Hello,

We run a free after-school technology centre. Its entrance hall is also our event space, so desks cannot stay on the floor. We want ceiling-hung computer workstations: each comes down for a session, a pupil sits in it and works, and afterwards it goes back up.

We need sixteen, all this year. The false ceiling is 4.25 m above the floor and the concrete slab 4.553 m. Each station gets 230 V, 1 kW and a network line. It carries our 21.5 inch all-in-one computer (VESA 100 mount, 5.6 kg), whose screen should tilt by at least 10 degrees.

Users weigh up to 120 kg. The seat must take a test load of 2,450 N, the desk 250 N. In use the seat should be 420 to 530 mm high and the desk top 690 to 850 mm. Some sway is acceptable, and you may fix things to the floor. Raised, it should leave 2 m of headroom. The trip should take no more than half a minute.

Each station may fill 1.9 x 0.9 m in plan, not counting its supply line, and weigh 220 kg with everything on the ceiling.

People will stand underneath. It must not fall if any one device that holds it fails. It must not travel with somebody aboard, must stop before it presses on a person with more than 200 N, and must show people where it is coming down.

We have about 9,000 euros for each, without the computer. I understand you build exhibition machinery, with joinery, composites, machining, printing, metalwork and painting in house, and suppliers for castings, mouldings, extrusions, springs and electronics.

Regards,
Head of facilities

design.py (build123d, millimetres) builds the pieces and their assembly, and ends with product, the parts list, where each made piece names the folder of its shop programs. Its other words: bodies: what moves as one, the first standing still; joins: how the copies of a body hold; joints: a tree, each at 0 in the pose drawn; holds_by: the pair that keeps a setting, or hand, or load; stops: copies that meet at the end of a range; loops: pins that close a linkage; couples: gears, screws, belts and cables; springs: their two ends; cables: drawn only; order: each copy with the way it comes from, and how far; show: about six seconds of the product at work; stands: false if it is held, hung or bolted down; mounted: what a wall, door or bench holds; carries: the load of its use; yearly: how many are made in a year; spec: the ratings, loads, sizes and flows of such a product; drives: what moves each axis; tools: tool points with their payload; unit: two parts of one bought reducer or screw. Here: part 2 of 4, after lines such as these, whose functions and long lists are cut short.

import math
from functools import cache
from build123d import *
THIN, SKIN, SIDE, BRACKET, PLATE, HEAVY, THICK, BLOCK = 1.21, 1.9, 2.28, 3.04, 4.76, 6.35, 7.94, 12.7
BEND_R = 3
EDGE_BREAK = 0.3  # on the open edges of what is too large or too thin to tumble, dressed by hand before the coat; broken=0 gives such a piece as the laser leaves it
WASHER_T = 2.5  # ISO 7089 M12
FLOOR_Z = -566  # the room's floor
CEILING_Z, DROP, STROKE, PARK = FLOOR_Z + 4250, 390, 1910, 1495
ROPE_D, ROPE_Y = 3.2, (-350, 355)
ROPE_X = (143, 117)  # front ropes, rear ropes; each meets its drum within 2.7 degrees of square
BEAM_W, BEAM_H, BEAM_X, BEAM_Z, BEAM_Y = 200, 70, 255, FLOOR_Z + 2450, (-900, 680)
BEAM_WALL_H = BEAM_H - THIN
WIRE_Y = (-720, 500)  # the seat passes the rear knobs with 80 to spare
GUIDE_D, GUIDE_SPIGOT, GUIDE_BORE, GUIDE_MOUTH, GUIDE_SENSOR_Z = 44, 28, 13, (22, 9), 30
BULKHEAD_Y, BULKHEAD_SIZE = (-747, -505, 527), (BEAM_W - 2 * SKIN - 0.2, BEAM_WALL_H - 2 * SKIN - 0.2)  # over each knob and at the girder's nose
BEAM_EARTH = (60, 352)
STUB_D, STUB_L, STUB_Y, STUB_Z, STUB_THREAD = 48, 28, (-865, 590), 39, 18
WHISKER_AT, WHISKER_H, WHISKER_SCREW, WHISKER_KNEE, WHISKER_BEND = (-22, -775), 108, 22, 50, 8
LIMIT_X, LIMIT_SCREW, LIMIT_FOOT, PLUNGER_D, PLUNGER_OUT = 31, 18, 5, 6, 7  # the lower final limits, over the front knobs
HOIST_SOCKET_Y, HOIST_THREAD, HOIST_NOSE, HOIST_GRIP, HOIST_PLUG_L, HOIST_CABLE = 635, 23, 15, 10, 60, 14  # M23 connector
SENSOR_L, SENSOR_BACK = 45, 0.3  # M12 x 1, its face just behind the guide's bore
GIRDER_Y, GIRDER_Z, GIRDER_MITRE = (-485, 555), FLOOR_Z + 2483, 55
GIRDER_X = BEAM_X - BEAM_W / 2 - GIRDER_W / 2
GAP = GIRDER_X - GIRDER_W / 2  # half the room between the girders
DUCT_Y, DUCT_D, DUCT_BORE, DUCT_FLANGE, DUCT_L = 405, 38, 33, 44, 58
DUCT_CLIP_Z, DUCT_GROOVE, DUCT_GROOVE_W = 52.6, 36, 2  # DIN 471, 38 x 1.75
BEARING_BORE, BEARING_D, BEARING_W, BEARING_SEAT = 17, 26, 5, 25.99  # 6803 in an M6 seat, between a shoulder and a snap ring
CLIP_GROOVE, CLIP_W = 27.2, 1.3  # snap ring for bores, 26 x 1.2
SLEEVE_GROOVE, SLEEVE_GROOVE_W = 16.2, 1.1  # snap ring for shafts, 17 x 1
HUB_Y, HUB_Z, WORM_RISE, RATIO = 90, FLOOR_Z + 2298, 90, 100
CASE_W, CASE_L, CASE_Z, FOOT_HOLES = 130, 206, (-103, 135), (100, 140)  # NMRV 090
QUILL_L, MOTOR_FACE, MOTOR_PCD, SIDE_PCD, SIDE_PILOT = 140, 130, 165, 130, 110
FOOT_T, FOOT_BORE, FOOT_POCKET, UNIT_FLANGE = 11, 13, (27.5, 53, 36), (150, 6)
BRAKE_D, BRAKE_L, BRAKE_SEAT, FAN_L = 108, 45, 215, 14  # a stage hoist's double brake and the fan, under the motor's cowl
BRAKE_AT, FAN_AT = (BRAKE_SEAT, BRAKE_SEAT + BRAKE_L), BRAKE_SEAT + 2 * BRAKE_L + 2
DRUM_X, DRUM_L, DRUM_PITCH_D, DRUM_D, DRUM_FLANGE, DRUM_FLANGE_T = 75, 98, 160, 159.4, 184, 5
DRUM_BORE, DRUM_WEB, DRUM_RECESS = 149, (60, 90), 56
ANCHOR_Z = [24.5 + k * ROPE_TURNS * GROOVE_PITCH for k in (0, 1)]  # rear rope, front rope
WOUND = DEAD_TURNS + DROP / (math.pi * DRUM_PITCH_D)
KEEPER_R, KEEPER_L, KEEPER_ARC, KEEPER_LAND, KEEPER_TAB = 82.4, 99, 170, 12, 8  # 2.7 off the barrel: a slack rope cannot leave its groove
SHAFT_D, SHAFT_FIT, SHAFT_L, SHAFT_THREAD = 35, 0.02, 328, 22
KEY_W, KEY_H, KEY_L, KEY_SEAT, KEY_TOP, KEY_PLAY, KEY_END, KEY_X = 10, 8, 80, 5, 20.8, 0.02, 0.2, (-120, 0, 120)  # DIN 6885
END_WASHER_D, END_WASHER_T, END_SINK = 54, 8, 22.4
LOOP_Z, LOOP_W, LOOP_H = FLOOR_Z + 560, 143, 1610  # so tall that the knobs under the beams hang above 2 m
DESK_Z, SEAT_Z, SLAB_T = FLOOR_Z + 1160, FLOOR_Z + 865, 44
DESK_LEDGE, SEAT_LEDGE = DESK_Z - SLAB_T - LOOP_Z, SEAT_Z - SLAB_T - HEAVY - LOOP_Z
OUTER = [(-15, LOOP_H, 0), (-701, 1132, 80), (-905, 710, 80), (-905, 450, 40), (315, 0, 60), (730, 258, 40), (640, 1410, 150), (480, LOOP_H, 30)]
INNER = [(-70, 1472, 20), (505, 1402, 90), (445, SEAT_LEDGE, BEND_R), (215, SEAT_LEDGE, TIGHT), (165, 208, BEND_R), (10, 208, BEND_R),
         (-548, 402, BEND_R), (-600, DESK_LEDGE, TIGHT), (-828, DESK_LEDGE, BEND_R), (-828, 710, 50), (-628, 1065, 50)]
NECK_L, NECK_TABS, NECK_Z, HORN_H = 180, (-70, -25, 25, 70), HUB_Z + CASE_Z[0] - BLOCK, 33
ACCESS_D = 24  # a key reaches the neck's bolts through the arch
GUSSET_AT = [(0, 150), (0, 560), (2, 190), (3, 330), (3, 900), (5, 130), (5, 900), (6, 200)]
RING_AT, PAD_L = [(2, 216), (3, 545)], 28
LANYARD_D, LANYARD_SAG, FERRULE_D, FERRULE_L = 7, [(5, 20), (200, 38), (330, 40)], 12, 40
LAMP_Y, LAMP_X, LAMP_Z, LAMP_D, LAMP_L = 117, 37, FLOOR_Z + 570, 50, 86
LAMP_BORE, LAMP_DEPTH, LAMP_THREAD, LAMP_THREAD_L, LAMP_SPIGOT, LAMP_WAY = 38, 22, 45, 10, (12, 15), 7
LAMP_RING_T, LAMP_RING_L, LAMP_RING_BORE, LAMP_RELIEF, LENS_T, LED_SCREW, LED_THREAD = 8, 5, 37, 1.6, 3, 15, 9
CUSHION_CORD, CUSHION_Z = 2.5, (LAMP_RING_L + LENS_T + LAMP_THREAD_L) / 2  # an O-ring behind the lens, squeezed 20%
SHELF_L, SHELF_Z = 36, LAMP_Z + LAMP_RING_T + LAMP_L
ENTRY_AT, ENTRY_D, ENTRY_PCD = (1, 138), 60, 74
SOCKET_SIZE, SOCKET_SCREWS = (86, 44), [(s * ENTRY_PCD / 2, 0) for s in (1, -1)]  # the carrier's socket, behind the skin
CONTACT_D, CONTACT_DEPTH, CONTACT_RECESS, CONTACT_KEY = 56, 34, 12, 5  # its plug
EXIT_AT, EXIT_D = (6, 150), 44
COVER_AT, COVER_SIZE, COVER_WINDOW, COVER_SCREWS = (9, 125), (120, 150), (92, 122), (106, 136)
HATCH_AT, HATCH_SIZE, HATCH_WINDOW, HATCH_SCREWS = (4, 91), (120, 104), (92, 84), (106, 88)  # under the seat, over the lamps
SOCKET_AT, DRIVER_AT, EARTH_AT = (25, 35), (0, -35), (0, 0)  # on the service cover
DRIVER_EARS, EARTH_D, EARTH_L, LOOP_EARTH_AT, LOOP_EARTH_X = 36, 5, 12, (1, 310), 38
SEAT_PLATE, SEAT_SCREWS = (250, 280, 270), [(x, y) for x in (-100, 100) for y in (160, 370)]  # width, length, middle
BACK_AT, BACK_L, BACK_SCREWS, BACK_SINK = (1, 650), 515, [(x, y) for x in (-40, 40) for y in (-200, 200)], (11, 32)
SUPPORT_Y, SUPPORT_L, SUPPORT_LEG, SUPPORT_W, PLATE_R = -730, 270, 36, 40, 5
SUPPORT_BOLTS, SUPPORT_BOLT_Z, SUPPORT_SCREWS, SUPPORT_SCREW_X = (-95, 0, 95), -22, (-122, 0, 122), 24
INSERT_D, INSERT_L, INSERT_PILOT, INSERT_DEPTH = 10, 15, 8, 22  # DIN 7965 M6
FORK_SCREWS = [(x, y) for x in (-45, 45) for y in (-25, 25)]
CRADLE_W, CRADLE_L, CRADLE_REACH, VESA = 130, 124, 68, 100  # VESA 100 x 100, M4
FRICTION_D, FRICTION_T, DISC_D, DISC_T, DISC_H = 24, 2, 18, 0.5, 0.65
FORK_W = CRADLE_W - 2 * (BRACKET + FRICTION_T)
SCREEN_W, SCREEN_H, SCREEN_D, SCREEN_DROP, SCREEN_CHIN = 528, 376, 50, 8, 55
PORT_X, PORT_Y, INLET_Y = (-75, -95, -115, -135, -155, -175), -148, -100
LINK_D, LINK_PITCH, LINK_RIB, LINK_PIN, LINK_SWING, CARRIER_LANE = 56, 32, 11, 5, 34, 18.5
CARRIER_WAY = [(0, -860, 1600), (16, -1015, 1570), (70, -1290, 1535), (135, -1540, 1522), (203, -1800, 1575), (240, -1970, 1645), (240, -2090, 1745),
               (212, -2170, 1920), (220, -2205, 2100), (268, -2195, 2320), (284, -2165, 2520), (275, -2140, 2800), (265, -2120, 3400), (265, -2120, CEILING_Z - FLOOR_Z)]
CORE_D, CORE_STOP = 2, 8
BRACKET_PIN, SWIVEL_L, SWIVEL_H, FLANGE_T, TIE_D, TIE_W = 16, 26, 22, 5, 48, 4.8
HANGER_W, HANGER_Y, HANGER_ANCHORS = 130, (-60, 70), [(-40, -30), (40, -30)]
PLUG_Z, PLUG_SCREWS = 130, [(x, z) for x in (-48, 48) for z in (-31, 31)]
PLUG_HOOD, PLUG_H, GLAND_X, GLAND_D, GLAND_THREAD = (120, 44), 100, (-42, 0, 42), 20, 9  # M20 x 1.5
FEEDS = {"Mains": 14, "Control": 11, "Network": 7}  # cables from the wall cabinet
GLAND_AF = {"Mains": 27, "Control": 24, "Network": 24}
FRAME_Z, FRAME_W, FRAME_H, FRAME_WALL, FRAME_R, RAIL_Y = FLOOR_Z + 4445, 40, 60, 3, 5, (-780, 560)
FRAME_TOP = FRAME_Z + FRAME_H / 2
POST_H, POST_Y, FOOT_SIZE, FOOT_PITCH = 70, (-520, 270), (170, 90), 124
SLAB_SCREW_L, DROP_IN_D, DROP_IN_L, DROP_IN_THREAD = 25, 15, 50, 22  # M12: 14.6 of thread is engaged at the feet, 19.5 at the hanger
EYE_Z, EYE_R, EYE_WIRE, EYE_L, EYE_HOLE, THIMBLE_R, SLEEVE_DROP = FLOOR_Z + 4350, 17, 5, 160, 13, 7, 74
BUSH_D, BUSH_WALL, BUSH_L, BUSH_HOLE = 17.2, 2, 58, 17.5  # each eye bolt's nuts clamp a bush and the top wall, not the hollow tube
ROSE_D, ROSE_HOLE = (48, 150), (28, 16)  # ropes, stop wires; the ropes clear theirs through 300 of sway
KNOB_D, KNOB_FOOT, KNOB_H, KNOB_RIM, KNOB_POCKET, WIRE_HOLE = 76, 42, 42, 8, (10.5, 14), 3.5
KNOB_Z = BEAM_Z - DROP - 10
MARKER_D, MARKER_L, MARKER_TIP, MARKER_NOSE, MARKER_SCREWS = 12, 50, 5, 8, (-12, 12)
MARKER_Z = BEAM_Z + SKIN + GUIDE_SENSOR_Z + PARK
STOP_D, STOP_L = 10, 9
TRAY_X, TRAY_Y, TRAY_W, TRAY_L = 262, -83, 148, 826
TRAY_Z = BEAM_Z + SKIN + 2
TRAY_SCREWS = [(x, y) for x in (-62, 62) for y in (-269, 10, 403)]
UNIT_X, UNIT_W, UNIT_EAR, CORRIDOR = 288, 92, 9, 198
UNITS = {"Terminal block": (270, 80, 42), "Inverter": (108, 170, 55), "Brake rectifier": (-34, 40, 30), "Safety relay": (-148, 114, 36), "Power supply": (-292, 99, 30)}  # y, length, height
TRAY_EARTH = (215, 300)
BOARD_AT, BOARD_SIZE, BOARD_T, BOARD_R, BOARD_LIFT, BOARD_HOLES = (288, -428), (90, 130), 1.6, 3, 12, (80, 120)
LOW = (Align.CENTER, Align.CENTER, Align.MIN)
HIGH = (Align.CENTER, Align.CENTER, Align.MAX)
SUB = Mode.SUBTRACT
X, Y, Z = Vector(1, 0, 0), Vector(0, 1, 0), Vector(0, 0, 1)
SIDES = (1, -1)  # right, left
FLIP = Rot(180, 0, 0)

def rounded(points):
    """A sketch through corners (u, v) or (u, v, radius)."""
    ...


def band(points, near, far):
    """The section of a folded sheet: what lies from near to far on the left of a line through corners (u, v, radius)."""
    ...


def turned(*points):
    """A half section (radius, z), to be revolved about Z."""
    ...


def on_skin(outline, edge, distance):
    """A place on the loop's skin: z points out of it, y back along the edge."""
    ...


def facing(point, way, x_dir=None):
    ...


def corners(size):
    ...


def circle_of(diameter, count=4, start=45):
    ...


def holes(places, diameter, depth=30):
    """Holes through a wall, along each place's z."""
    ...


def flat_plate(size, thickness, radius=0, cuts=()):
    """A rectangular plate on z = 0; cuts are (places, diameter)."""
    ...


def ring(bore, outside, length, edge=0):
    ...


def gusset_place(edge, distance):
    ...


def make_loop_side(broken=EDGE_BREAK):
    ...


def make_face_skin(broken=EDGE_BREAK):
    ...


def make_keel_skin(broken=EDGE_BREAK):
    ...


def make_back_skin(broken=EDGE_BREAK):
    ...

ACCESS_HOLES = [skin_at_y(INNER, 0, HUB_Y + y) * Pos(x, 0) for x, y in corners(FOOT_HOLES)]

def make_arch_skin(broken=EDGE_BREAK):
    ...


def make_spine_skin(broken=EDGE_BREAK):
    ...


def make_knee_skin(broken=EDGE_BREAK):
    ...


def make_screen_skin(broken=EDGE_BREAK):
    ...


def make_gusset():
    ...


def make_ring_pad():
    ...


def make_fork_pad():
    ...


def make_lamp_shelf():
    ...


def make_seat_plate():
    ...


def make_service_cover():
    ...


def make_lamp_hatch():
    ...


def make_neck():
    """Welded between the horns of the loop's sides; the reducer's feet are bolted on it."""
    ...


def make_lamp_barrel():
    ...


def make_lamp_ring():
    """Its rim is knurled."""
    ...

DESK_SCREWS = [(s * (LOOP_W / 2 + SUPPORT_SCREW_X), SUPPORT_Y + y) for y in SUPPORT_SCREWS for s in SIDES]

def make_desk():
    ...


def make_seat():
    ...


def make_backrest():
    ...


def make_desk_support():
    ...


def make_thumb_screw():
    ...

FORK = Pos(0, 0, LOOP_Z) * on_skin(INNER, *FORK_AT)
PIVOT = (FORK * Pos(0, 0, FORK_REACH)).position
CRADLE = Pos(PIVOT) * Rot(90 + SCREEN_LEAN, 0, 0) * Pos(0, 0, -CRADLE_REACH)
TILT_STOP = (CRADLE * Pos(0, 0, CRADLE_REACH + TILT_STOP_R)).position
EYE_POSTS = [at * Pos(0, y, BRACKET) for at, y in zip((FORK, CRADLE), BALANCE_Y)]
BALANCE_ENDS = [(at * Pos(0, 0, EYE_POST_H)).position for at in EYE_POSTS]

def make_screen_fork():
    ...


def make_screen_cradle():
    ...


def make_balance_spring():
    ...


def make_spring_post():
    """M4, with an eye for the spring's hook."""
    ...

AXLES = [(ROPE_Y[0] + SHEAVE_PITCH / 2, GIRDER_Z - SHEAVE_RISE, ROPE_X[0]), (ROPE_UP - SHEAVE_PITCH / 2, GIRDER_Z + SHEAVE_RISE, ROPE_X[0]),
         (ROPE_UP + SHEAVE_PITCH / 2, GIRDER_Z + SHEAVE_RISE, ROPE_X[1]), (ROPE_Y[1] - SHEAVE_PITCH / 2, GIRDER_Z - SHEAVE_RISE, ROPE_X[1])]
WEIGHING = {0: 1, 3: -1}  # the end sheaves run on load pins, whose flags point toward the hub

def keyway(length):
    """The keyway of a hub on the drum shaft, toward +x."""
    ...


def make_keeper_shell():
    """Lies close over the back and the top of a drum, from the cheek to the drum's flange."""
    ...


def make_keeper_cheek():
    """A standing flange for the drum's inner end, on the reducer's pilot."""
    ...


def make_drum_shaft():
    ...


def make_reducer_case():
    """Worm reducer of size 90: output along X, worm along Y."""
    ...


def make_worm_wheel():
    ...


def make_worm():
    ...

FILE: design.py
def make_motor_frame():
    """IEC 80 B5 brake motor, from its flange along +z; the terminal box is toward +y."""
    with BuildPart() as part:
        revolve(turned((10.1, -3.5), (64.98, -3.5), (64.98, 0), (100, 0), (100, 12), (66, 12), (66, 205), (74, 205), (74, 325, 14), (0, 325), (0, 323),
                       (72, 323, 12), (72, BRAKE_SEAT), (10.1, BRAKE_SEAT), (10.1, 195), (60, 195), (60, 20), (10.1, 20)), Axis.Z)
        with BuildSketch(Plane.XY.offset(34)):
            for start in (0, 90, 180, 270):
                with PolarLocations(71, 5, start - 24, 60):
                    Rectangle(14, 3)
        extrude(amount=166)
        with Locations((0, 92, 52)):
            Box(80, 56, 76)  # terminal box, ahead of the rear sheave pins
        with Locations((0, 0, 324)), GridLocations(14, 1, 7, 1):
            Box(7, 70, 6, mode=SUB)  # fan grille
        holes([(*p, 6) for p in circle_of(MOTOR_PCD)], 11, 12)
    return part.part


def make_motor_rotor():
    discs = [corner for z in BRAKE_AT for corner in ((10, z + 1), (44, z + 1), (44, z + 9), (10, z + 9))]
    with BuildPart() as part:
        revolve(turned((0, -40), (9.49, -40), (9.49, -4), (10, -4), (10, 20.2), (14, 20.2), (14, 55), (35, 55), (35, 160), (14, 160), (14, 194.8), (10, 194.8),
                       *discs, (10, FAN_AT), (62, FAN_AT), (62, FAN_AT + 2), (10, FAN_AT + 2), (10, FAN_AT + FAN_L), (0, FAN_AT + FAN_L)), Axis.Z)
        with Locations((0, 0, -38)):
            Box(12, 5.98, 32, align=(Align.MIN, Align.CENTER, Align.MIN))  # key
        with Locations((0, 0, FAN_AT + 2)), PolarLocations(40, 7):
            Box(44, 2, FAN_L - 2, align=LOW)  # fan
    return part.part


def make_motor_brake():
    """Each of the two has its own disc, springs and coil: 205 V in the first, 24 V in the second."""
    with BuildPart() as part:
        revolve(turned((46, 0), (BRAKE_D / 2, 0), (BRAKE_D / 2, BRAKE_L), (12, BRAKE_L), (12, 9.2), (46, 9.2)), Axis.Z)
    return part.part


def hollow_shaft_unit(body, length):
    """The fixed part of a unit that sits on the drum shaft, flanged to the reducer's side over the keeper's cheek."""
    rim, flange = UNIT_FLANGE[0] / 2, UNIT_FLANGE[1]
    with BuildPart() as part:
        revolve(turned((27.1, 0), (rim, 0), (rim, flange), (body / 2, flange), (body / 2, length), (27.1, length), (27.1, 40.2), (40.2, 40.2), (40.2, 19.8), (27.1, 19.8)), Axis.Z)
        holes(circle_of(SIDE_PCD), 11, 2 * flange)
        with Locations(*[(*p, flange) for p in circle_of(SIDE_PCD)]):
            Cylinder(9, length, align=LOW, mode=SUB)  # room for the screws' heads
    return part.part


def make_unit_hub():
    start, end = (QUILL_L - CASE_W) / 2 - SKIN, DRUM_X + DRUM_WEB[0] - CASE_W / 2 - SKIN
    with BuildPart() as part:
        revolve(turned((SHAFT_D / 2, start), (27, start), (27, 20), (40, 20), (40, 40), (27, 40), (27, end), (SHAFT_D / 2, end)), Axis.Z)
        keyway(2 * end)
    return part.part


def make_key():
    with BuildPart() as part:
        with BuildSketch(Plane.YZ):
            SlotOverall(KEY_L, KEY_W - KEY_PLAY, rotation=90)
        extrude(amount=KEY_H)
    return part.part


# ---------------------------------------------------------------- ceiling
# Frame, hanger and rope ends above the false ceiling
def frame_tube(length, holes_at=()):
    """Along Y, centred."""
    with BuildPart() as part:
        with BuildSketch(Plane.XZ):
            RectangleRounded(FRAME_W, FRAME_H, FRAME_R)
            RectangleRounded(FRAME_W - 2 * FRAME_WALL, FRAME_H - 2 * FRAME_WALL, FRAME_R - FRAME_WALL, mode=SUB)
        extrude(amount=length / 2, both=True)
        chamfer(part.edges().filter_by(Axis.Y, reverse=True), EDGE_BREAK)
        if holes_at:
            holes([(0, y, FRAME_H / 2) for y in holes_at], EYE_HOLE)
            holes([(0, y, -FRAME_H / 2) for y in holes_at], BUSH_HOLE)
    return part.part


RAIL_L, RAIL_MID, CROSS_L = RAIL_Y[1] - RAIL_Y[0], sum(RAIL_Y) / 2, 2 * BEAM_X - FRAME_W
RAIL_HOLES, CROSS_HOLES = [y - RAIL_MID for y in WIRE_Y], [s * x for x in ROPE_X for s in SIDES]


def make_ceiling_rail():
    return frame_tube(RAIL_L, RAIL_HOLES)


def make_cross_tube():
    return frame_tube(CROSS_L, CROSS_HOLES)


def make_ceiling_post():
    return frame_tube(POST_H)


def make_ceiling_foot():
    return flat_plate(FOOT_SIZE, THICK, 10, [([(s * FOOT_PITCH / 2, 0) for s in SIDES], 13.5), ([(0, 0)], 10)])


def make_eye_bush():
    return ring(BUSH_D - 2 * BUSH_WALL, BUSH_D, BUSH_L)


def make_rope_rose():
    return ring(ROSE_HOLE[0], ROSE_D[0], SKIN)


def make_wire_rose():
    return ring(ROSE_HOLE[1], ROSE_D[1], SKIN)


def make_carrier_hanger():
    (front, back), outer = HANGER_Y, BEND_R + BRACKET
    with BuildPart() as part:
        with BuildSketch(Plane.YZ):
            add(band([(front, 0, 0), (back, 0, outer), (back, HANGER_H, outer), (front, HANGER_H, 0)], 0, BRACKET))
        extrude(amount=HANGER_W / 2, both=True)
        holes([(0, 0)], ENTRY_D)
        holes(circle_of(ENTRY_PCD), CLINCH[4][1])
        holes([(*p, HANGER_H) for p in HANGER_ANCHORS], 13.5)
        holes([facing((x, back, PLUG_Z + z), Y) for x, z in PLUG_SCREWS], CLINCH[6][1])
    return part.part


def make_knob():
    rim, foot, bore, (pocket, depth) = KNOB_D / 2, KNOB_FOOT / 2, WIRE_HOLE / 2, KNOB_POCKET
    with BuildPart() as part:
        revolve(turned((bore, 0), (rim - 1, 0), (rim, -1), (rim, -KNOB_RIM), (rim - 3, -KNOB_RIM), (foot, -KNOB_H), (pocket / 2, -KNOB_H),
                       (pocket / 2, depth - KNOB_H), (bore, depth - KNOB_H)), Axis.Z)
    return part.part


def make_marker():
    end, bore, tip, body = MARKER_L / 2, WIRE_HOLE / 2, MARKER_TIP / 2, MARKER_D / 2
    with BuildPart() as part:
        revolve(turned((bore, -end), (tip, -end), (body, MARKER_NOSE - end), (body, end - MARKER_NOSE), (tip, end), (bore, end)), Axis.Z)
        holes([facing((0, 0, z), X) for z in MARKER_SCREWS], 3, 2 * MARKER_D)  # M3
    return part.part


def make_eye_bolt():
    with BuildPart() as part:
        Torus(EYE_R, EYE_WIRE, rotation=(90, 0, 0))
        with Locations((0, 0, EYE_R - 1)):
            Cylinder(6, EYE_L - EYE_R + 1, align=LOW)
    return part.part


def make_thimble():
    with BuildPart() as part:
        with BuildSketch(Plane.YZ):
            for radius, mode in (THIMBLE_R + 1, Mode.ADD), (THIMBLE_R, SUB):
                add(rounded([(0, -3 * radius), (radius * math.sqrt(2), radius, radius - 0.01), (-radius * math.sqrt(2), radius, radius - 0.01)]), mode=mode)
        extrude(amount=2, both=True)
    return part.part


def make_swage_sleeve():
    with BuildPart() as part:
        with BuildSketch():
            SlotOverall(12, 8, rotation=90)
            SlotOverall(2 * ROPE_D + 0.4, ROPE_D + 0.2, rotation=90, mode=SUB)
        extrude(amount=7, both=True)
    return part.part


# ---------------------------------------------------------------- cable carrier
def link_tongue(length):
    """A tongue with two pins along x, about the origin."""
    with BuildSketch(Plane.YZ) as tongue:
        Circle(5)
        Rectangle(10, length, align=(Align.CENTER, Align.MIN))
    extrude(tongue.sketch, amount=4.5, both=True)
    Cylinder(LINK_PIN / 2, 16, rotation=(0, 90, 0))


def link_lugs(place, length):
    """Two lugs into which the next tongue's pins snap, along the place's x."""
    with BuildSketch() as lug:
        Circle(5)
        Rectangle(10, length, align=(Align.CENTER, Align.MAX))
        Circle(LINK_PIN / 2 + 0.05, mode=SUB)
        Rectangle(LINK_PIN - 0.7, 6, align=(Align.CENTER, Align.MIN), mode=SUB)
    for s in SIDES:
        extrude(place * Plane.YZ.offset(s * 6.3).location * lug.sketch, amount=1.7, both=True)


def make_carrier_link():
    free = (LINK_PITCH - LINK_RIB) / 2
    with BuildPart() as part:
        with BuildSketch(Plane.XY.offset(free)):
            Circle(LINK_D / 2)
            Circle(LINK_D / 2 - 3, mode=SUB)
            with PolarLocations(LINK_D / 2 - 2, 4, 45):
                Rectangle(8, 3, mode=SUB)  # the cables are pressed in through these slits
            with PolarLocations(0, 2, 0, 180):
                Rectangle(LINK_D - 4, 3)
            Circle(9.5)
        extrude(amount=LINK_RIB)
        link_tongue(free)
        link_lugs(Pos(0, 0, LINK_PITCH) * Rot(0, 0, 90), free)
        Cylinder(2.5, 3 * LINK_PITCH, mode=SUB)  # core wire
    return part.part


def carrier_flange():
    """A flange with the links' four cable spaces."""
    with BuildPart() as part:
        with BuildSketch():
            Circle(ENTRY_PCD / 2 + 6)
            Circle(ENTRY_D / 2 - 1, mode=SUB)
            with PolarLocations(0, 2, 0, 180):
                Rectangle(ENTRY_D, 3)
            Circle(11)
            with Locations(*circle_of(ENTRY_PCD)):
                Circle(2.25, mode=SUB)
        extrude(amount=FLANGE_T)
        with BuildSketch(Plane.XY.offset(FLANGE_T)):
            with PolarLocations(0, 2, 0, 180):
                Rectangle(TIE_D, 3)
            Circle(TIE_D / 2, mode=Mode.INTERSECT)
        extrude(amount=TIE_W)  # the cables are tied to this cross
    return part.part


def make_carrier_bracket():
    with BuildPart() as part:
        add(carrier_flange())
        link_lugs(Pos(0, 0, BRACKET_PIN), BRACKET_PIN - FLANGE_T)
        Cylinder(2.5, 2 * BRACKET_PIN, mode=SUB)
        holes(SOCKET_SCREWS, 8.5)  # over the heads of the socket's screws
    return part.part


# The carrier's upper end
def make_swivel_socket():
    with BuildPart() as part:
        add(carrier_flange())
        Cylinder(11, SWIVEL_H + 3, align=LOW)
        with Locations((0, 0, SWIVEL_H)):
            Sphere(9.05, mode=SUB)
        Cylinder(2.5, 2 * SWIVEL_H, mode=SUB)
    return part.part


def make_swivel_ball():
    with BuildPart() as part:
        link_tongue(10)
        with Locations((0, 0, 10)):
            Cylinder(3.5, SWIVEL_L - 10, align=LOW)
        with Locations((0, 0, SWIVEL_L)):
            Sphere(9)
        Cylinder(1.5, 4 * SWIVEL_L, mode=SUB)  # core wire
    return part.part


ENTRY = Pos(0, 0, LOOP_Z) * on_skin(OUTER, *ENTRY_AT)


def hang_carrier():
    """Each link's plane, from the loop up: a link turns about its own x only, toward the way ahead."""
    start = Plane(ENTRY).offset(BRACKET_PIN)
    way = [start.origin, *(Vector(p) + Z * FLOOR_Z for p in CARRIER_WAY)]
    for _ in range(5):
        way = [way[0], *(a + (b - a) * t for a, b in zip(way, way[1:]) for t in (0.25, 0.75)), way[-1]]
    at, pin, links = start.origin, X, []
    while at.Z < CEILING_Z - SWIVEL_L - SWIVEL_H:
        while len(way) > 1 and (way[0] - at).length < 2.5 * LINK_PITCH:
            way.pop(0)
        aim = way[0] - at if at.Z < FLOOR_Z + CARRIER_WAY[-2][2] else Z
        heading = (aim - pin * aim.dot(pin)).normalized()
        links.append(Plane(at, pin, heading))
        at, pin = at + heading * LINK_PITCH, heading.cross(pin)
    return links, Plane(at, pin, Z)


LINKS, SWIVEL = hang_carrier()
HANGER = facing(SWIVEL.offset(SWIVEL_L + SWIVEL_H).origin, Z, -X)
HANGER_H = round(FRAME_TOP + POST_H + THICK - HANGER.position.Z, 1)  # up to the slab


# ---------------------------------------------------------------- electrics
# The tray and its units, the sensors, the sockets and the lamps' insides
def on_tray(x, y):
    return x - TRAY_X, y - TRAY_Y


UNIT_SCREWS = [(UNIT_X, y + s * (length / 2 + UNIT_EAR)) for y, length, _ in UNITS.values() for s in SIDES]
BOARD_POSTS = [(BOARD_AT[0] + x, BOARD_AT[1] + y) for x, y in corners(BOARD_HOLES)]


def make_electronics_tray():
    return flat_plate((TRAY_W, TRAY_L), PLATE, 5, [(TRAY_SCREWS, 4.5), ([on_tray(*p) for p in UNIT_SCREWS], 4), ([on_tray(*TRAY_EARTH)], EARTH_D),
                                                  ([on_tray(*p) for p in BOARD_POSTS], CLINCH[3][1])])


def make_control_board():
    return flat_plate(BOARD_SIZE, BOARD_T, BOARD_R, [(corners(BOARD_HOLES), 3.2)])


def tray_unit(name, fins=0):
    """A boxed unit with two ears; its terminals face -x."""
    _, length, height = UNITS[name]
    with BuildPart() as part:
        Box(UNIT_W, length, height, align=LOW)
        Box(30, length + 4 * UNIT_EAR - 4, 3, align=LOW)
        holes([(0, s * (length / 2 + UNIT_EAR)) for s in SIDES], 4.5)
        with Locations((12 - UNIT_W / 2, 0, height)), GridLocations(1, 10, 1, int(length / 10) - 1):
            Cylinder(2.5, 8, mode=SUB)  # terminal screws
        if fins:
            with Locations((12, 0, height)), GridLocations(8, 1, 7, 1):
                Box(4, length - 20, 2 * fins, mode=SUB)
    return part.part


def make_whisker_switch():
    knee, tip = BEAM_H + WHISKER_KNEE - 4, WHISKER_H - WHISKER_KNEE + 2
    with BuildPart() as part:
        Box(2 * WHISKER_SCREW + 12, 24, 4, align=LOW)
        Box(30, 24, 58, align=LOW)
        Cylinder(6.5, BEAM_H, align=LOW)
        Cylinder(2.5, knee, align=LOW)
        with Locations(Pos(0, 0, knee) * Rot(0, -WHISKER_BEND, 0)):  # bent, so that the ceiling pushes it aside
            Sphere(2.6)
            Cylinder(2.5, tip - 14, align=LOW)
            with Locations((0, 0, tip)):
                Cylinder(3.5, 14, align=HIGH)
        holes([(s * WHISKER_SCREW, 0) for s in SIDES], 4.5)
    return part.part


def make_limit_switch():
    """Its plunger stands out under the beam."""
    with BuildPart() as part:
        Box(16, 2 * LIMIT_SCREW + 10, LIMIT_FOOT, align=LOW)
        Box(16, 24, 45, align=LOW)
        Cylinder(PLUNGER_D / 2, CLINCH[4][2] + SKIN + PLUNGER_OUT, align=HIGH)
        fillet(part.edges().sort_by(Axis.Z)[0], 2)
        holes([(0, s * LIMIT_SCREW) for s in SIDES], 4.5)
    return part.part


def make_travel_sensor():
    """With its lock nut. It answers to the aluminium marker and not to the steel wire."""
    with BuildPart() as part:
        Cylinder(6, SENSOR_L, align=LOW)
        with BuildSketch(Plane.XY.offset(GUIDE_D / 2 - GUIDE_BORE / 2 - SENSOR_BACK)):
            RegularPolygon(8.5, 6, major_radius=False)
        extrude(amount=4)
    return part.part


def make_panel_socket():
    with BuildPart() as part:
        revolve(turned((0, -24), (10, -24), (10, 0), (13, 0), (13, 3), (9, 3), (9, 16), (6, 22), (0, 22)), Axis.Z)
    return part.part


def eared_box(*size):
    with BuildPart() as part:
        Box(*size, align=LOW)
        Box(2 * DRIVER_EARS + 12, 16, 3, align=LOW)
        holes([(s * DRIVER_EARS, 0) for s in SIDES], 3.4)
    return part.part


def make_lamp_driver():
    return eared_box(58, 38, 22)


def make_lamp_socket():
    return eared_box(50, 24, 16)


def make_carrier_socket():
    """From the inside of the skin along -z; its leads leave at both ends."""
    side, depth = SOCKET_SIZE
    with BuildPart() as part:
        with BuildSketch():
            RectangleRounded(side, side, 8)
        extrude(amount=-depth)
        with BuildSketch():
            Circle(CONTACT_D / 2 + 0.1)
            with Locations((0, CONTACT_D / 2)):
                Rectangle(CONTACT_KEY, 4, mode=SUB)
        extrude(amount=SKIN - CONTACT_DEPTH, mode=SUB)
        holes(circle_of(ENTRY_PCD) + SOCKET_SCREWS, 4, 24)  # M4
    return part.part


def make_carrier_plug():
    """Keyed; the carrier's bracket shuts it in its socket."""
    with BuildPart() as part:
        Cylinder(CONTACT_D / 2, CONTACT_DEPTH, align=HIGH)
        chamfer(part.edges().sort_by(Axis.Z)[0], 1)
        Cylinder(CONTACT_D / 2 - 3, CONTACT_RECESS, align=HIGH, mode=SUB)
        with Locations((0, CONTACT_D / 2)):
            Box(CONTACT_KEY + 0.2, 4.2, CONTACT_DEPTH, align=HIGH, mode=SUB)
    return part.part


def make_hoist_socket():
    nose = HOIST_THREAD / 2
    with BuildPart() as part:
        revolve(turned((0, -16), (10, -16), (10, 0), (14, 0), (14, 3), (nose, 3), (nose, HOIST_NOSE), (0, HOIST_NOSE)), Axis.Z)
    return part.part


def make_hoist_plug():
    with BuildPart() as part:
        revolve(turned((HOIST_THREAD / 2, 0), (14, 0), (14, 20), (13, 20), (13, HOIST_PLUG_L, 3), (0, HOIST_PLUG_L), (0, HOIST_GRIP), (HOIST_THREAD / 2, HOIST_GRIP)), Axis.Z)
    return part.part


def make_ceiling_plug():
    """Multipole connector on its back plate; z stands out from the hanger's web."""
    with BuildPart() as part:
        Box(PLUG_HOOD[0], 80, 5, align=LOW)
        with BuildSketch():
            RectangleRounded(*PLUG_HOOD, 8)
        extrude(amount=PLUG_H)
        holes(PLUG_SCREWS, 6.6)
        holes([(x, 0, PLUG_H) for x in GLAND_X], GLAND_D, 2 * GLAND_THREAD + 4)
    return part.part


def cable_gland(feed):
    flat = GLAND_AF[feed] / 2
    with BuildPart() as part:
        revolve(turned((0, -GLAND_THREAD), (GLAND_D / 2, -GLAND_THREAD), (GLAND_D / 2, 7), (flat - 0.5, 7), (flat - 0.5, 26, 4), (0, 26)), Axis.Z)
        with BuildSketch(Plane.XY, Plane.XY.offset(9)):
            RegularPolygon(flat, 6, major_radius=False, rotation=30)
        extrude(amount=5)
        Cylinder(FEEDS[feed] / 2, 60, mode=SUB)
    return part.part


def make_led_module():
    with BuildPart() as part:
        Cylinder(LAMP_BORE / 2 - 1, 3, align=HIGH)
        with Locations((0, 0, -3)):
            Cone(11, 7, 8, align=HIGH)
        holes([(s * LED_SCREW, 0) for s in SIDES], 3.4, 6)
    return part.part


def make_lens():
    with BuildPart() as part:
        Cylinder(LAMP_THREAD / 2 - 1, LENS_T, align=LOW)
    return part.part


def make_lens_cushion():
    with BuildPart() as part:
        Torus((LAMP_BORE + CUSHION_CORD) / 2, CUSHION_CORD / 2)
    return part.part


def snap_skirt(hole):
    """The half section of what snaps through a hole in the skin, from the lip outside to the inside."""
    seat = hole / 2
    return [(seat, 0), (seat, -SKIN), (seat + 0.7, -SKIN), (seat - 1, -SKIN - 3), (seat - 4, -SKIN - 3)]


def make_grommet():
    seat = EXIT_D / 2
    with BuildPart() as part:
        revolve(turned((seat - 4, 3, 1), (seat + 4, 3, 1), (seat + 4, 0), *snap_skirt(EXIT_D)), Axis.Z)
    return part.part


def make_exit_gland():
    """Split, so that it closes on the hoist cable once the plug is through."""
    seat, bore = EXIT_D / 2, HOIST_CABLE / 2
    with BuildPart() as part:
        revolve(turned((bore, 0), (bore, 16), (bore + 4, 16, 1), (bore + 7, 3), (seat + 4, 3, 1), (seat + 4, 0), *snap_skirt(EXIT_D), (seat - 4, 0)), Axis.Z)
    return part.part


def make_blanking_plug():
    seat = ACCESS_D / 2
    with BuildPart() as part:
        revolve(turned((0, 0), (0, 1.5), (seat + 2, 1.5, 1), (seat + 2, 0), *snap_skirt(ACCESS_D), (seat - 4, 0)), Axis.Z)
    return part.part


def make_lanyard_ring():
    with BuildPart() as part:
        Cylinder(8, 14, align=LOW)
        Cylinder(4, 12, align=HIGH)
        with Locations((0, -15, 8.5)):
            Torus(15, 3.5)
    return part.part


def make_computer():
    """From its VESA face; the screen looks toward -z."""
    with BuildPart() as part:
        for width, height, z, radius in (SCREEN_W, SCREEN_H, 5 - SCREEN_D, 14), (450, 310, -30, 24), (320, 220, -17, 30), (170, 150, -8, 24):
            with BuildSketch(Plane.XY.offset(z)), Locations((0, -SCREEN_DROP)):
                RectangleRounded(width, height, radius)
        loft()
        with BuildSketch(Plane.XY.offset(-SCREEN_D)), Locations((0, -SCREEN_DROP)):
            RectangleRounded(SCREEN_W, SCREEN_H, 14)
        extrude(amount=5)
        with BuildSketch(Plane.XY.offset(-8)):
            RectangleRounded(126, 126, 8)
        extrude(amount=8)
        holes(corners((VESA, VESA)), 4, 16)  # M4
        with Locations(*[(x, PORT_Y, -20) for x in PORT_X]):
            Box(8, 14, 30, mode=SUB)
        holes([(0, INLET_Y, -12)], 20, 26)  # mains inlet
    return part.part


def make_screen_glass():
    half, top = SCREEN_W / 2, SCREEN_H / 2 - SCREEN_DROP
    chin = top - SCREEN_H + SCREEN_CHIN
    with BuildPart() as part:
        with BuildSketch():
            add(rounded([(-half, chin), (half, chin), (half, top, 14), (-half, top, 14)]))
        extrude(amount=1.5)
    return part.part


def make_keyboard():
    with BuildPart() as part:
        with BuildSketch():
            RectangleRounded(279, 115, 8)
        extrude(amount=8)
        with Locations((0, 0, 8)), GridLocations(19, 18.5, 14, 6):
            Box(16, 15.5, 2, align=LOW)
    return part.part


def make_mouse():
    with BuildPart() as part:
        for length, width, z in (110, 55, 0), (113, 58, 7), (96, 48, 18), (44, 22, 26):
            with BuildSketch(Plane.XY.offset(z)):
                Ellipse(length / 2, width / 2)
        loft()
    return part.part


# ---------------------------------------------------------------- standard parts
CLINCH = {3: (6.3, 4.2, 1.5), 4: (7.9, 5.4, 2), 6: (11, 8.7, 4)}  # body, shank, height
CAP_HEADS = {3: (5.5, 2.5), 4: (7, 3), 5: (8.5, 4), 6: (10, 5), 8: (13, 6), 10: (16, 8), 12: (18, 10)}  # head, key
BUTTON_HEADS = {3: (5.7, 1.65, 2), 4: (7.6, 2.2, 2.5), 5: (9.5, 2.75, 3), 6: (10.5, 3.3, 4), 8: (14, 4.4, 5)}  # head, height, key


def screw(d, length, head, key, top):
    """head: its outline (radius, z) from the shank to the axis."""
    with BuildPart() as part:
        revolve(turned((0, -length), (0.4 * d, -length), (d / 2, 0.1 * d - length), *head), Axis.Z)
        with BuildSketch(Plane.XY.offset(top)):
            RegularPolygon(key / 2, 6, major_radius=False)
        extrude(amount=-0.35 * d, mode=SUB)
    return part.part


@cache
def cap_screw(d, length):
    head, key = CAP_HEADS[d]
    return screw(d, length, [(d / 2, 0), (head / 2, 0), (head / 2, 0.9 * d), (head / 2 - 0.1 * d, d), (0, d)], key, d)


@cache
def button_screw(d, length):
    head, height, key = BUTTON_HEADS[d]
    return screw(d, length, [(d / 2, 0), (head / 2, 0), (head / 2, 0.15 * height), (0.42 * head, 0.55 * height), (0.65 * key, height), (0, height)], key, height)


def make_end_screw():
    return screw(10, 25, [(5, -6.2), (END_SINK / 2, 0), (0, 0)], 6, 0)


@cache
def nut(d, across, height, collar=0):
    with BuildPart() as part:
        with BuildSketch():
            RegularPolygon(across / 2, 6, major_radius=False)
        extrude(amount=height)
        if collar:
            Cylinder(0.45 * across, height + collar, align=LOW)
        Cylinder(d / 2, height + collar, align=LOW, mode=SUB)
    return part.part


def make_m12_washer():
    return ring(13, 24, WASHER_T)


def make_slab_anchor():
    with BuildPart() as part:
        with BuildSketch():
            RegularPolygon(9, 6, major_radius=False)
        extrude(amount=7.5)
        Cylinder(6, SLAB_SCREW_L, align=HIGH)
    return part.part


def make_drop_in_anchor():
    with BuildPart() as part:
        Cylinder(DROP_IN_D / 2, DROP_IN_L, align=LOW)
        Cylinder(6, DROP_IN_THREAD, align=LOW, mode=SUB)  # M12
    return part.part


def clinch_nut(d):
    body, shank, height = CLINCH[d]
    with BuildPart() as part:
        revolve(turned((d / 2, -0.9), (shank / 2, -0.9), (shank / 2, 0), (body / 2, 0), (body / 2, height), (d / 2, height)), Axis.Z)
    return part.part


def make_earth_stud():
    with BuildPart() as part:
        Cylinder(EARTH_D / 2, EARTH_L, align=LOW)
    return part.part


def make_marker_screw():
    return screw(3, 4, [(1.5, 0), (0, 0)], 1.5, 0)


def make_disc_spring():
    with BuildPart() as part:
        revolve(turned((4.1, DISC_H - DISC_T), (DISC_D / 2 - 0.8, 0), (DISC_D / 2, 0), (DISC_D / 2, DISC_T), (4.9, DISC_H), (4.1, DISC_H)), Axis.Z)
    return part.part


def split_ring(bore, outside, thickness, gap=6):
    with BuildPart() as part:
        add(ring(bore, outside, thickness))
        with Locations((outside / 2, 0)):
            Box(outside, gap, 4 * thickness, mode=SUB)
    return part.part


def make_duct_clip():
    return split_ring(DUCT_GROOVE, 44, 1.75)


def make_circlip():
    return split_ring(CLIP_GROOVE - 3.5, CLIP_GROOVE, 1.2)


def make_sleeve_clip():
    return split_ring(SLEEVE_GROOVE, SLEEVE_GROOVE + 3.5, 1, 3)


# ---------------------------------------------------------------- places
LOOP = Pos(0, 0, LOOP_Z)
SIDE_AT = [LOOP * Pos(s * (LOOP_W - SIDE) / 2, 0, 0) for s in SIDES]
GUSSETS = [LOOP * gusset_place(*at) for at in GUSSET_AT]
RINGS = [LOOP * on_skin(OUTER, *at) * Rot(0, 0, 180 * k) for k, at in enumerate(RING_AT)]

LANYARD = [(RINGS[0] * Pos(0, -26, 8.5)).position, *[(LOOP * on_skin(OUTER, 3, distance) * Pos(0, 0, sag)).position for distance, sag in LANYARD_SAG], (RINGS[1] * Pos(0, -26, 8.5)).position]
FERRULES = [facing(a + (b - a).normalized() * FERRULE_L, b - a) for a, b in ((LANYARD[1], LANYARD[2]), (LANYARD[4], LANYARD[3]))]
LAMPS = [Pos(s * LAMP_X, LAMP_Y, LAMP_Z + LAMP_RING_T) for s in SIDES]
LED_SCREWS = [lamp * Pos(s * LED_SCREW, 0, LAMP_DEPTH - 3) * FLIP for lamp in LAMPS for s in SIDES]
BACK, COVER, EXIT = LOOP * on_skin(INNER, *BACK_AT), LOOP * on_skin(INNER, *COVER_AT), LOOP * on_skin(OUTER, *EXIT_AT)
BACK_NUTS = [BACK * Pos(*p, -SKIN) * FLIP for p in BACK_SCREWS]
COVER_NUTS = [COVER * Pos(*p, -SKIN) * FLIP for p in corners(COVER_SCREWS)]
HATCH = LOOP * on_skin(INNER, *HATCH_AT)
HATCH_NUTS = [HATCH * Pos(*p, -SKIN) * FLIP for p in corners(HATCH_SCREWS)]
LAMP_SOCKET = HATCH * Pos(0, 0, -CLINCH[3][2]) * FLIP
SOCKETS = [COVER * Pos(s * SOCKET_AT[0], SOCKET_AT[1], SKIN) for s in SIDES]
DRIVER = COVER * Pos(*DRIVER_AT, -CLINCH[3][2]) * FLIP
DRIVER_FEET = [at * Pos(s * DRIVER_EARS, 0) for at in (DRIVER, LAMP_SOCKET) for s in SIDES]
SUPPORTS = [Pos(s * LOOP_W / 2, SUPPORT_Y, DESK_Z - SLAB_T) * Rot(0, 0, 90 - 90 * s) for s in SIDES]
SUPPORT_FIXINGS = [at * facing((PLATE, y, SUPPORT_BOLT_Z), X) for at in SUPPORTS for y in SUPPORT_BOLTS]
INSERTS = [Pos(*p, DESK_Z - SLAB_T) for p in DESK_SCREWS] + [Pos(*p, SEAT_Z - SLAB_T) for p in SEAT_SCREWS]
PIVOTS = [facing(PIVOT + X * (s * FORK_W / 2), X * s) for s in SIDES]
TILT_STOPS = [facing(TILT_STOP + X * (s * FORK_W / 2), X * s) for s in SIDES]
PIVOT_OUTSIDE = 3 * FRICTION_T + BRACKET  # from the fork to the disc spring
KEYBOARD, MOUSE_PAD = Pos(95, -175, DESK_Z), Pos(-195, -210, DESK_Z)
MOUSE = MOUSE_PAD * Pos(0, -30, 2) * Rot(0, 0, 40)

HUB = Pos(0, HUB_Y, HUB_Z)
WORM = HUB * Plane((0, 0, WORM_RISE), -X, Y).location
MOTOR = WORM * Pos(0, 0, MOTOR_FACE)
KEY_WAY = (-Y).rotate(Axis.X, 360 * WOUND)  # where the ropes are anchored, and the keys lie
SHAFT_ENDS = [HUB * facing((0, 0, 0), X * s, KEY_WAY) for s in SIDES]
DRUMS = [end * Pos(0, 0, DRUM_X) for end in SHAFT_ENDS]
CASE_SIDES = [HUB * facing(X * (s * CASE_W / 2), X * s, Y) for s in SIDES]
KEEPERS = [at * Rot(0, 0, 45 * s - KEEPER_ARC / 2) for at, s in zip(CASE_SIDES, SIDES)]
ANCHORS = [drum_at * Pos(0, 0, z) for drum_at in DRUMS for z in ANCHOR_Z[::-1]]
FOOT_SEATS = [HUB * facing((-x, y, z + way * FOOT_T), Z * way, X) for z, way in zip(CASE_Z, (1, -1)) for x, y in corners(FOOT_HOLES)]  # under the nuts: neck, bridge

BEAMS = [Pos(s * BEAM_X, 0, BEAM_Z) for s in SIDES]
BEAM_ENDS = [at * facing((0, y - way * SKIN, BEAM_WALL_H / 2), Y * way, X) for at in BEAMS for y, way in zip(BEAM_Y, (-1, 1))]
BULKHEADS = [at * facing((0, y - s * SKIN / 2, BEAM_WALL_H / 2), Y * s, X * s) for at, s in zip(BEAMS, SIDES) for y in BULKHEAD_Y]
LIDS = [BEAMS[0] * Pos(0, 0, BEAM_WALL_H), BEAMS[1] * Pos(0, 0, BEAM_H) * Rot(0, 180, 0)]
CAP_WAYS = [Vector(-s * math.sin(math.radians(GIRDER_MITRE)), way * math.cos(math.radians(GIRDER_MITRE)), 0) for s in SIDES for way in (-1, 1)]
CAPS = [facing((s * GIRDER_X, y, GIRDER_Z), way, Z.cross(way)) for (s, y), way in zip([(s, y) for s in SIDES for y in GIRDER_Y], CAP_WAYS)]
PINS = [facing((s * GAP, y, z), X * s) for s in SIDES for y, z, _ in AXLES[1:3]]
LOAD_PINS = [facing((s * GAP, *AXLES[k][:2]), X * s, Y * way) for s in SIDES for k, way in WEIGHING.items()]
SHEAVES = [facing((s * x, y, z), X * (s if x < GIRDER_X else -s)) for s in SIDES for y, z, x in AXLES]
BEARINGS = [at * Pos(0, 0, z) for at in SHEAVES for z in (-BEARING_W, 0)]
DUCTS = [facing((s * GAP, DUCT_Y, GIRDER_Z), X * s) for s in SIDES]
HOIST_SOCKET = facing((BEAM_X - BEAM_W / 2, HOIST_SOCKET_Y, GIRDER_Z), -X)
HOIST_PLUG = HOIST_SOCKET * Pos(0, 0, HOIST_NOSE - HOIST_GRIP)
GUIDES = [at * Pos(0, y, SKIN) * Rot(0, 0, turn) for at in BEAMS for y, turn in zip(WIRE_Y, (90, -90))]
SENSORS = [guide * facing((GUIDE_BORE / 2 + SENSOR_BACK, 0, GUIDE_SENSOR_Z), X) for guide in GUIDES]  # front: working position; rear: parked
WHISKERS = [at * Pos(s * WHISKER_AT[0], WHISKER_AT[1], SKIN + CLINCH[4][2]) * Rot(0, 0, 90 - 90 * s) for at, s in zip(BEAMS, SIDES)]
LIMITS = [at * Pos(s * LIMIT_X, WIRE_Y[0], SKIN + CLINCH[4][2]) for at, s in zip(BEAMS, SIDES)]
SWITCH_FEET = [at * Pos(s * WHISKER_SCREW, 0) for at in WHISKERS for s in SIDES]
LIMIT_FEET = [at * Pos(0, s * LIMIT_SCREW) for at in LIMITS for s in SIDES]
STUBS = [facing((s * (BEAM_X + BEAM_W / 2), y, BEAM_Z + STUB_Z), X * s) for s in SIDES for y in STUB_Y]
TRAY, TRAY_TOP = Pos(TRAY_X, TRAY_Y, TRAY_Z), TRAY_Z + PLATE
UNIT_AT = {name: Pos(UNIT_X, y, TRAY_TOP) for name, (y, _, _) in UNITS.items()}
BOARD_Z = TRAY_Z + BOARD_LIFT
# Each earth stud and the sheet it is pressed into: service cover, tray, loop, both beams, both lids
EARTHS = [(COVER * Pos(*EARTH_AT, SKIN) * FLIP, SKIN), (Pos(*TRAY_EARTH, TRAY_Z), PLATE), (LOOP * on_skin(OUTER, *LOOP_EARTH_AT) * Pos(LOOP_EARTH_X, 0) * FLIP, SKIN),
          *[(at * Pos(s * BEAM_EARTH[0], BEAM_EARTH[1]), SKIN) for at, s in zip(BEAMS, SIDES)],
          *[(at * Pos(s * BEAM_EARTH[0], BEAM_EARTH[1], BEAM_H) * FLIP, THIN) for at, s in zip(BEAMS, SIDES)]]
EARTH_STUDS = [at for at, _ in EARTHS]

ROPES = [(s * x, y) for s in SIDES for x, y in zip(ROPE_X, ROPE_Y)]
WIRES = [(s * BEAM_X, y) for s in SIDES for y in WIRE_Y]
LINES = ROPES + WIRES
BUSH_Z = FRAME_TOP - FRAME_WALL - BUSH_L
THIMBLE_Z = EYE_Z - EYE_R + EYE_WIRE - THIMBLE_R + 0.15
POSTS = [(s * BEAM_X, y) for s in SIDES for y in POST_Y]
SLAB_SEATS = [(Pos(x + s * FOOT_PITCH / 2, y, FRAME_TOP + POST_H) * FLIP, THICK) for x, y in POSTS for s in SIDES]  # under each washer, and the plate over it
SLAB_SEATS += [(HANGER * Pos(*p, HANGER_H - BRACKET) * FLIP, BRACKET) for p in HANGER_ANCHORS]
CARRIER_ENDS = [ENTRY, HANGER * FLIP]
CARRIER_NUTS = [HANGER * Pos(*p, BRACKET) for p in circle_of(ENTRY_PCD)]
PLUG = HANGER * facing((0, HANGER_Y[1] - BRACKET, PLUG_Z), -Y, X)
GLANDS = [PLUG * Pos(x, 0, PLUG_H) for x in GLAND_X]
ROPE_STOPS = [at * facing((DRUM_BORE / 2 - 0.2, 0, 0), -X) for at in ANCHORS] + [Pos(*p, KNOB_Z - KNOB_H + KNOB_POCKET[1]) * FLIP for p in WIRES]
MARKERS = [Pos(x, y, MARKER_Z if y == WIRE_Y[1] else KNOB_Z + MARKER_L / 2) for x, y in WIRES]  # the front ones stand on their knobs
MARKER_GRIPS = [at * facing((s * (ROPE_D / 2 + 4), 0, z), X * s) for at in MARKERS for s in SIDES for z in MARKER_SCREWS]

if __name__ == "__main__":
    def copies(piece, places):
        return [place * piece for place in places]

    assembly = Compound(children=[
        *copies(make_ceiling_rail(), [Pos(s * BEAM_X, RAIL_MID, FRAME_Z) for s in SIDES]),  # Ceiling rail
        *copies(make_cross_tube(), [Pos(0, y, FRAME_Z) * Rot(0, 0, 90) for y in ROPE_Y]),  # Cross tube
        *copies(make_ceiling_post(), [Pos(*p, FRAME_TOP + POST_H / 2) * Rot(90, 0, 0) for p in POSTS]),  # Ceiling post
        *copies(make_ceiling_foot(), [Pos(*p, FRAME_TOP + POST_H) for p in POSTS]),  # Ceiling foot
        *copies(make_eye_bush(), [Pos(*p, BUSH_Z) for p in LINES]),  # Eye bush
        *copies(make_drop_in_anchor(), [at * Pos(0, 0, -plate) * FLIP for at, plate in SLAB_SEATS]),  # Drop-in anchor
        *copies(make_m12_washer(), [at for at, _ in SLAB_SEATS]),  # Slab washer
        *copies(make_slab_anchor(), [at * Pos(0, 0, WASHER_T) for at, _ in SLAB_SEATS]),  # Slab anchor
        *copies(make_eye_bolt(), [Pos(*p, EYE_Z) for p in LINES]),  # Eye bolt
        *copies(nut(12, 18, 10.8), [Pos(*p, BUSH_Z) * FLIP for p in LINES]),  # Eye lock nut
        *copies(make_m12_washer(), [Pos(*p, FRAME_TOP) for p in LINES]),  # Eye washer
        *copies(nut(12, 18, 10.8), [Pos(*p, FRAME_TOP + WASHER_T) for p in LINES]),  # Eye nut
        *copies(make_thimble(), [Pos(*p, THIMBLE_Z) for p in LINES]),  # Thimble
        *copies(make_swage_sleeve(), [Pos(x, y + ROPE_D / 2, EYE_Z - SLEEVE_DROP) for x, y in LINES]),  # Swage sleeve
        *copies(make_rope_rose(), [Pos(*p, CEILING_Z - SKIN) for p in ROPES]),  # Rope rose
        *copies(make_wire_rose(), [Pos(*p, CEILING_Z - SKIN) for p in WIRES]),  # Wire rose
        *copies(make_knob(), [Pos(*p, KNOB_Z) for p in WIRES]),  # Knob
        *copies(ring(ROPE_D + 0.1, STOP_D, STOP_L), ROPE_STOPS),  # Rope stop
        *copies(make_marker(), MARKERS),  # Marker
        *copies(make_marker_screw(), MARKER_GRIPS),  # Marker screw
        HANGER * make_carrier_hanger(),  # Carrier hanger-1
        PLUG * make_ceiling_plug(),  # Ceiling plug-1
        *copies(clinch_nut(6), [PLUG * Pos(*p, -BRACKET) * FLIP for p in PLUG_SCREWS]),  # Plug nut
        *copies(button_screw(6, 12), [PLUG * Pos(*p, 5) for p in PLUG_SCREWS]),  # Plug screw
        GLANDS[0] * cable_gland("Mains"),  # Mains gland-1
        GLANDS[1] * cable_gland("Control"),  # Control gland-1
        GLANDS[2] * cable_gland("Network"),  # Network gland-1
        HANGER * FLIP * make_swivel_socket(),  # Swivel socket-1
        SWIVEL.location * make_swivel_ball(),  # Swivel ball-1
        *copies(make_carrier_link(), [link.location for link in LINKS]),  # Carrier link
        ENTRY * make_carrier_bracket(),  # Carrier bracket-1
        *copies(button_screw(4, 16), [at * Pos(*p, FLANGE_T) for at in CARRIER_ENDS for p in circle_of(ENTRY_PCD)]),  # Carrier screw
        ENTRY * make_carrier_plug(),  # Carrier plug-1
        ENTRY * Pos(0, 0, -SKIN) * make_carrier_socket(),  # Carrier socket-1
        *copies(button_screw(4, 10), [ENTRY * Pos(*p) for p in SOCKET_SCREWS]),  # Socket screw
        *copies(clinch_nut(4), CARRIER_NUTS),  # Carrier nut
        *copies(ring(CORE_D + 0.1, CORE_STOP, CORE_STOP), [at * FLIP for at in CARRIER_ENDS]),  # Core stop
        *copies(ring(TIE_D, TIE_D + 2.6, TIE_W), [at * Pos(0, 0, FLANGE_T) for at in CARRIER_ENDS]),  # Cable tie

        *copies(make_loop_side(), SIDE_AT),  # Loop side
        LOOP * make_face_skin(),  # Face skin-1
        LOOP * make_keel_skin(),  # Keel skin-1
        LOOP * make_back_skin(),  # Back skin-1
        LOOP * make_arch_skin(),  # Arch skin-1
        LOOP * make_spine_skin(),  # Spine skin-1
        LOOP * make_knee_skin(),  # Knee skin-1
        LOOP * make_screen_skin(),  # Screen skin-1
        *copies(make_gusset(), GUSSETS),  # Gusset
        *copies(make_ring_pad(), [at * Pos(0, 0, -SKIN - THICK) for at in RINGS]),  # Ring pad
        Pos(0, LAMP_Y, SHELF_Z) * make_lamp_shelf(),  # Lamp shelf-1
        Pos(0, HUB_Y, NECK_Z) * make_neck(),  # Neck-1
        Pos(0, SEAT_PLATE[2], LOOP_Z + SEAT_LEDGE) * make_seat_plate(),  # Seat plate-1
        FORK * Pos(0, 0, -SKIN - HEAVY) * make_fork_pad(),  # Fork pad-1
        *copies(clinch_nut(6), BACK_NUTS),  # Backrest nut
        *copies(clinch_nut(4), COVER_NUTS + HATCH_NUTS),  # Cover nut
        *copies(clinch_nut(6), [at * Pos(0, 0, -PLATE - SIDE) * FLIP for at in SUPPORT_FIXINGS]),  # Support nut
        *copies(make_lanyard_ring(), RINGS),  # Lanyard ring
        *copies(ring(LANYARD_D + 0.1, FERRULE_D, FERRULE_L, 1), FERRULES),  # Lanyard ferrule
        EXIT * make_exit_gland(),  # Exit gland-1
        *copies(make_blanking_plug(), [LOOP * at for at in ACCESS_HOLES]),  # Blanking plug
        *copies(make_lamp_barrel(), LAMPS),  # Lamp barrel
        *copies(make_led_module(), [at * Pos(0, 0, LAMP_DEPTH) for at in LAMPS]),  # LED lamp
        *copies(cap_screw(3, 8), LED_SCREWS),  # LED screw
        *copies(make_lens_cushion(), [at * Pos(0, 0, CUSHION_Z) for at in LAMPS]),  # Lens cushion
        *copies(make_lens(), [at * Pos(0, 0, LAMP_RING_L) for at in LAMPS]),  # Lens
        *copies(make_lamp_ring(), LAMPS),  # Lamp ring
        COVER * make_service_cover(),  # Service cover-1
        HATCH * make_lamp_hatch(),  # Lamp hatch-1
        *copies(button_screw(4, 6), [at * Pos(0, 0, -2 * SKIN) * FLIP for at in COVER_NUTS + HATCH_NUTS]),  # Cover screw
        *copies(make_panel_socket(), SOCKETS),  # Panel socket
        *copies(nut(20, 30, 10), [at * Pos(0, 0, -SKIN) * FLIP for at in [*SOCKETS, HOIST_SOCKET]]),  # Socket nut
        DRIVER * make_lamp_driver(),  # Lamp driver-1
        LAMP_SOCKET * make_lamp_socket(),  # Lamp socket-1
        *copies(clinch_nut(3), [at * Pos(0, 0, -CLINCH[3][2]) for at in DRIVER_FEET]),  # Driver nut
        *copies(button_screw(3, 6), [at * Pos(0, 0, 3) for at in DRIVER_FEET]),  # Driver screw
        *copies(make_earth_stud(), EARTH_STUDS),  # Earth stud
        *copies(nut(EARTH_D, 8, 4.7), [at * Pos(0, 0, sheet + 0.8) for at, sheet in EARTHS]),  # Earth nut

        *copies(make_desk_support(), SUPPORTS),  # Desk support
        *copies(button_screw(6, 12), SUPPORT_FIXINGS),  # Support screw
        Pos(0, 0, DESK_Z - SLAB_T) * make_desk(),  # Desk-1
        Pos(0, 0, SEAT_Z - SLAB_T) * make_seat(),  # Seat-1
        *copies(ring(6, INSERT_D, INSERT_L), INSERTS),  # Wood insert
        *copies(make_thumb_screw(), [at * Pos(0, 0, -PLATE) * FLIP for at in INSERTS[:2]]),  # Thumb screw
        *copies(button_screw(6, 16), [at * Pos(0, 0, -PLATE) * FLIP for at in INSERTS[2:6]]),  # Desk screw
        *copies(button_screw(6, 20), [at * Pos(0, 0, -HEAVY) * FLIP for at in INSERTS[6:]]),  # Seat screw
        BACK * make_backrest(),  # Backrest-1
        *copies(cap_screw(6, 20), [BACK * Pos(*p, SLAB_T - BACK_SINK[1]) for p in BACK_SCREWS]),  # Backrest screw
        FORK * make_screen_fork(),  # Screen fork-1
        *copies(button_screw(6, 12), [FORK * Pos(*p, BRACKET) for p in FORK_SCREWS]),  # Fork screw
        CRADLE * make_screen_cradle(),  # Screen cradle-1
        *copies(ring(8.4, FRICTION_D, FRICTION_T), [at * Pos(0, 0, z) for z in (0, FRICTION_T + BRACKET, -FRICTION_T - BRACKET) for at in PIVOTS]),  # Friction washer
        *copies(ring(8.4, FRICTION_D, FRICTION_T), [at * Pos(0, 0, z) for z in (PIVOT_OUTSIDE - FRICTION_T, FRICTION_T - PIVOT_OUTSIDE) for at in PIVOTS]),  # Pivot washer
        *copies(make_disc_spring(), [at * Pos(0, 0, PIVOT_OUTSIDE) for at in PIVOTS]),  # Disc spring
        *copies(button_screw(8, 30), [at * Pos(0, 0, PIVOT_OUTSIDE + DISC_H) for at in PIVOTS]),  # Pivot screw
        *copies(nut(8, 13, 6.8, 2.4), [at * Pos(0, 0, FRICTION_T - PIVOT_OUTSIDE) * FLIP for at in PIVOTS]),  # Pivot nut
        *copies(cap_screw(5, 10), TILT_STOPS),  # Tilt stop
        *copies(nut(5, 8, 4.7, 1.5), [at * Pos(0, 0, -BRACKET) * FLIP for at in TILT_STOPS]),  # Tilt stop nut
        *copies(make_spring_post(), EYE_POSTS),  # Spring post
        facing(BALANCE_ENDS[0], BALANCE_ENDS[1] - BALANCE_ENDS[0], X) * make_balance_spring(),  # Balance spring-1
        CRADLE * make_computer(),  # Computer-1
        CRADLE * Pos(0, 0, -SCREEN_D - 1.5) * make_screen_glass(),  # Screen glass-1
        *copies(button_screw(4, 10), [CRADLE * Pos(*p, BRACKET) for p in corners((VESA, VESA))]),  # VESA screw
        KEYBOARD * make_keyboard(),  # Keyboard-1
        MOUSE_PAD * flat_plate((220, 260), 2, 10),  # Mouse pad-1
        MOUSE * make_mouse(),  # Mouse-1

        *copies(cap_screw(12, 40), [HUB * Pos(*p, CASE_Z[0] - BLOCK) * FLIP for p in corners(FOOT_HOLES)]),  # Neck bolt
        *copies(make_m12_washer(), FOOT_SEATS),  # Foot washer
        *copies(nut(12, 18, 10.8), [at * Pos(0, 0, WASHER_T) for at in FOOT_SEATS]),  # Foot nut
        HUB * make_reducer_case(),  # Reducer case-1
        SHAFT_ENDS[0] * make_worm_wheel(),  # Worm wheel-1
        WORM * make_worm(),  # Worm-1
        *copies(ring(50.04, 80, 15.9), [end * Pos(0, 0, 24.1) for end in SHAFT_ENDS]),  # Wheel bearing
        *copies(ring(50.04, 72, 8), [end * Pos(0, 0, 52) for end in SHAFT_ENDS]),  # Lip seal
        *copies(ring(25, 52, 14.9), [WORM * Pos(0, 0, z) for z in (-80, 65.1)]),  # Worm bearing
        MOTOR * make_motor_frame(),  # Motor frame-1
        MOTOR * Pos(0, 0, 45) * ring(71, 120, 125),  # Motor stator-1
        MOTOR * make_motor_rotor(),  # Motor rotor-1
        MOTOR * Pos(0, 0, BRAKE_AT[0]) * make_motor_brake(),  # Motor brake-1
        MOTOR * Pos(0, 0, BRAKE_AT[1]) * make_motor_brake(),  # Second motor brake-1
        *copies(cap_screw(10, 25), [MOTOR * Pos(*p, 12) for p in circle_of(MOTOR_PCD)]),  # Motor screw
        SHAFT_ENDS[0] * make_drum_shaft(),  # Drum shaft-1
        *copies(make_key(), [SHAFT_ENDS[0] * Pos(SHAFT_D / 2 - KEY_SEAT, 0, z) for z in KEY_X]),  # Key
        *copies(make_keeper_cheek(), KEEPERS),  # Keeper cheek
        *copies(make_keeper_shell(), [at * Pos(0, 0, SKIN) for at in KEEPERS]),  # Keeper shell
        CASE_SIDES[0] * Pos(0, 0, SKIN) * hollow_shaft_unit(96, 48),  # Encoder-1
        SHAFT_ENDS[0] * Pos(0, 0, CASE_W / 2 + SKIN) * make_unit_hub(),  # Encoder hub-1
        *copies(cap_screw(10, 25), [CASE_SIDES[0] * Pos(*p, SKIN + UNIT_FLANGE[1]) for p in circle_of(SIDE_PCD)]),  # Flange screw
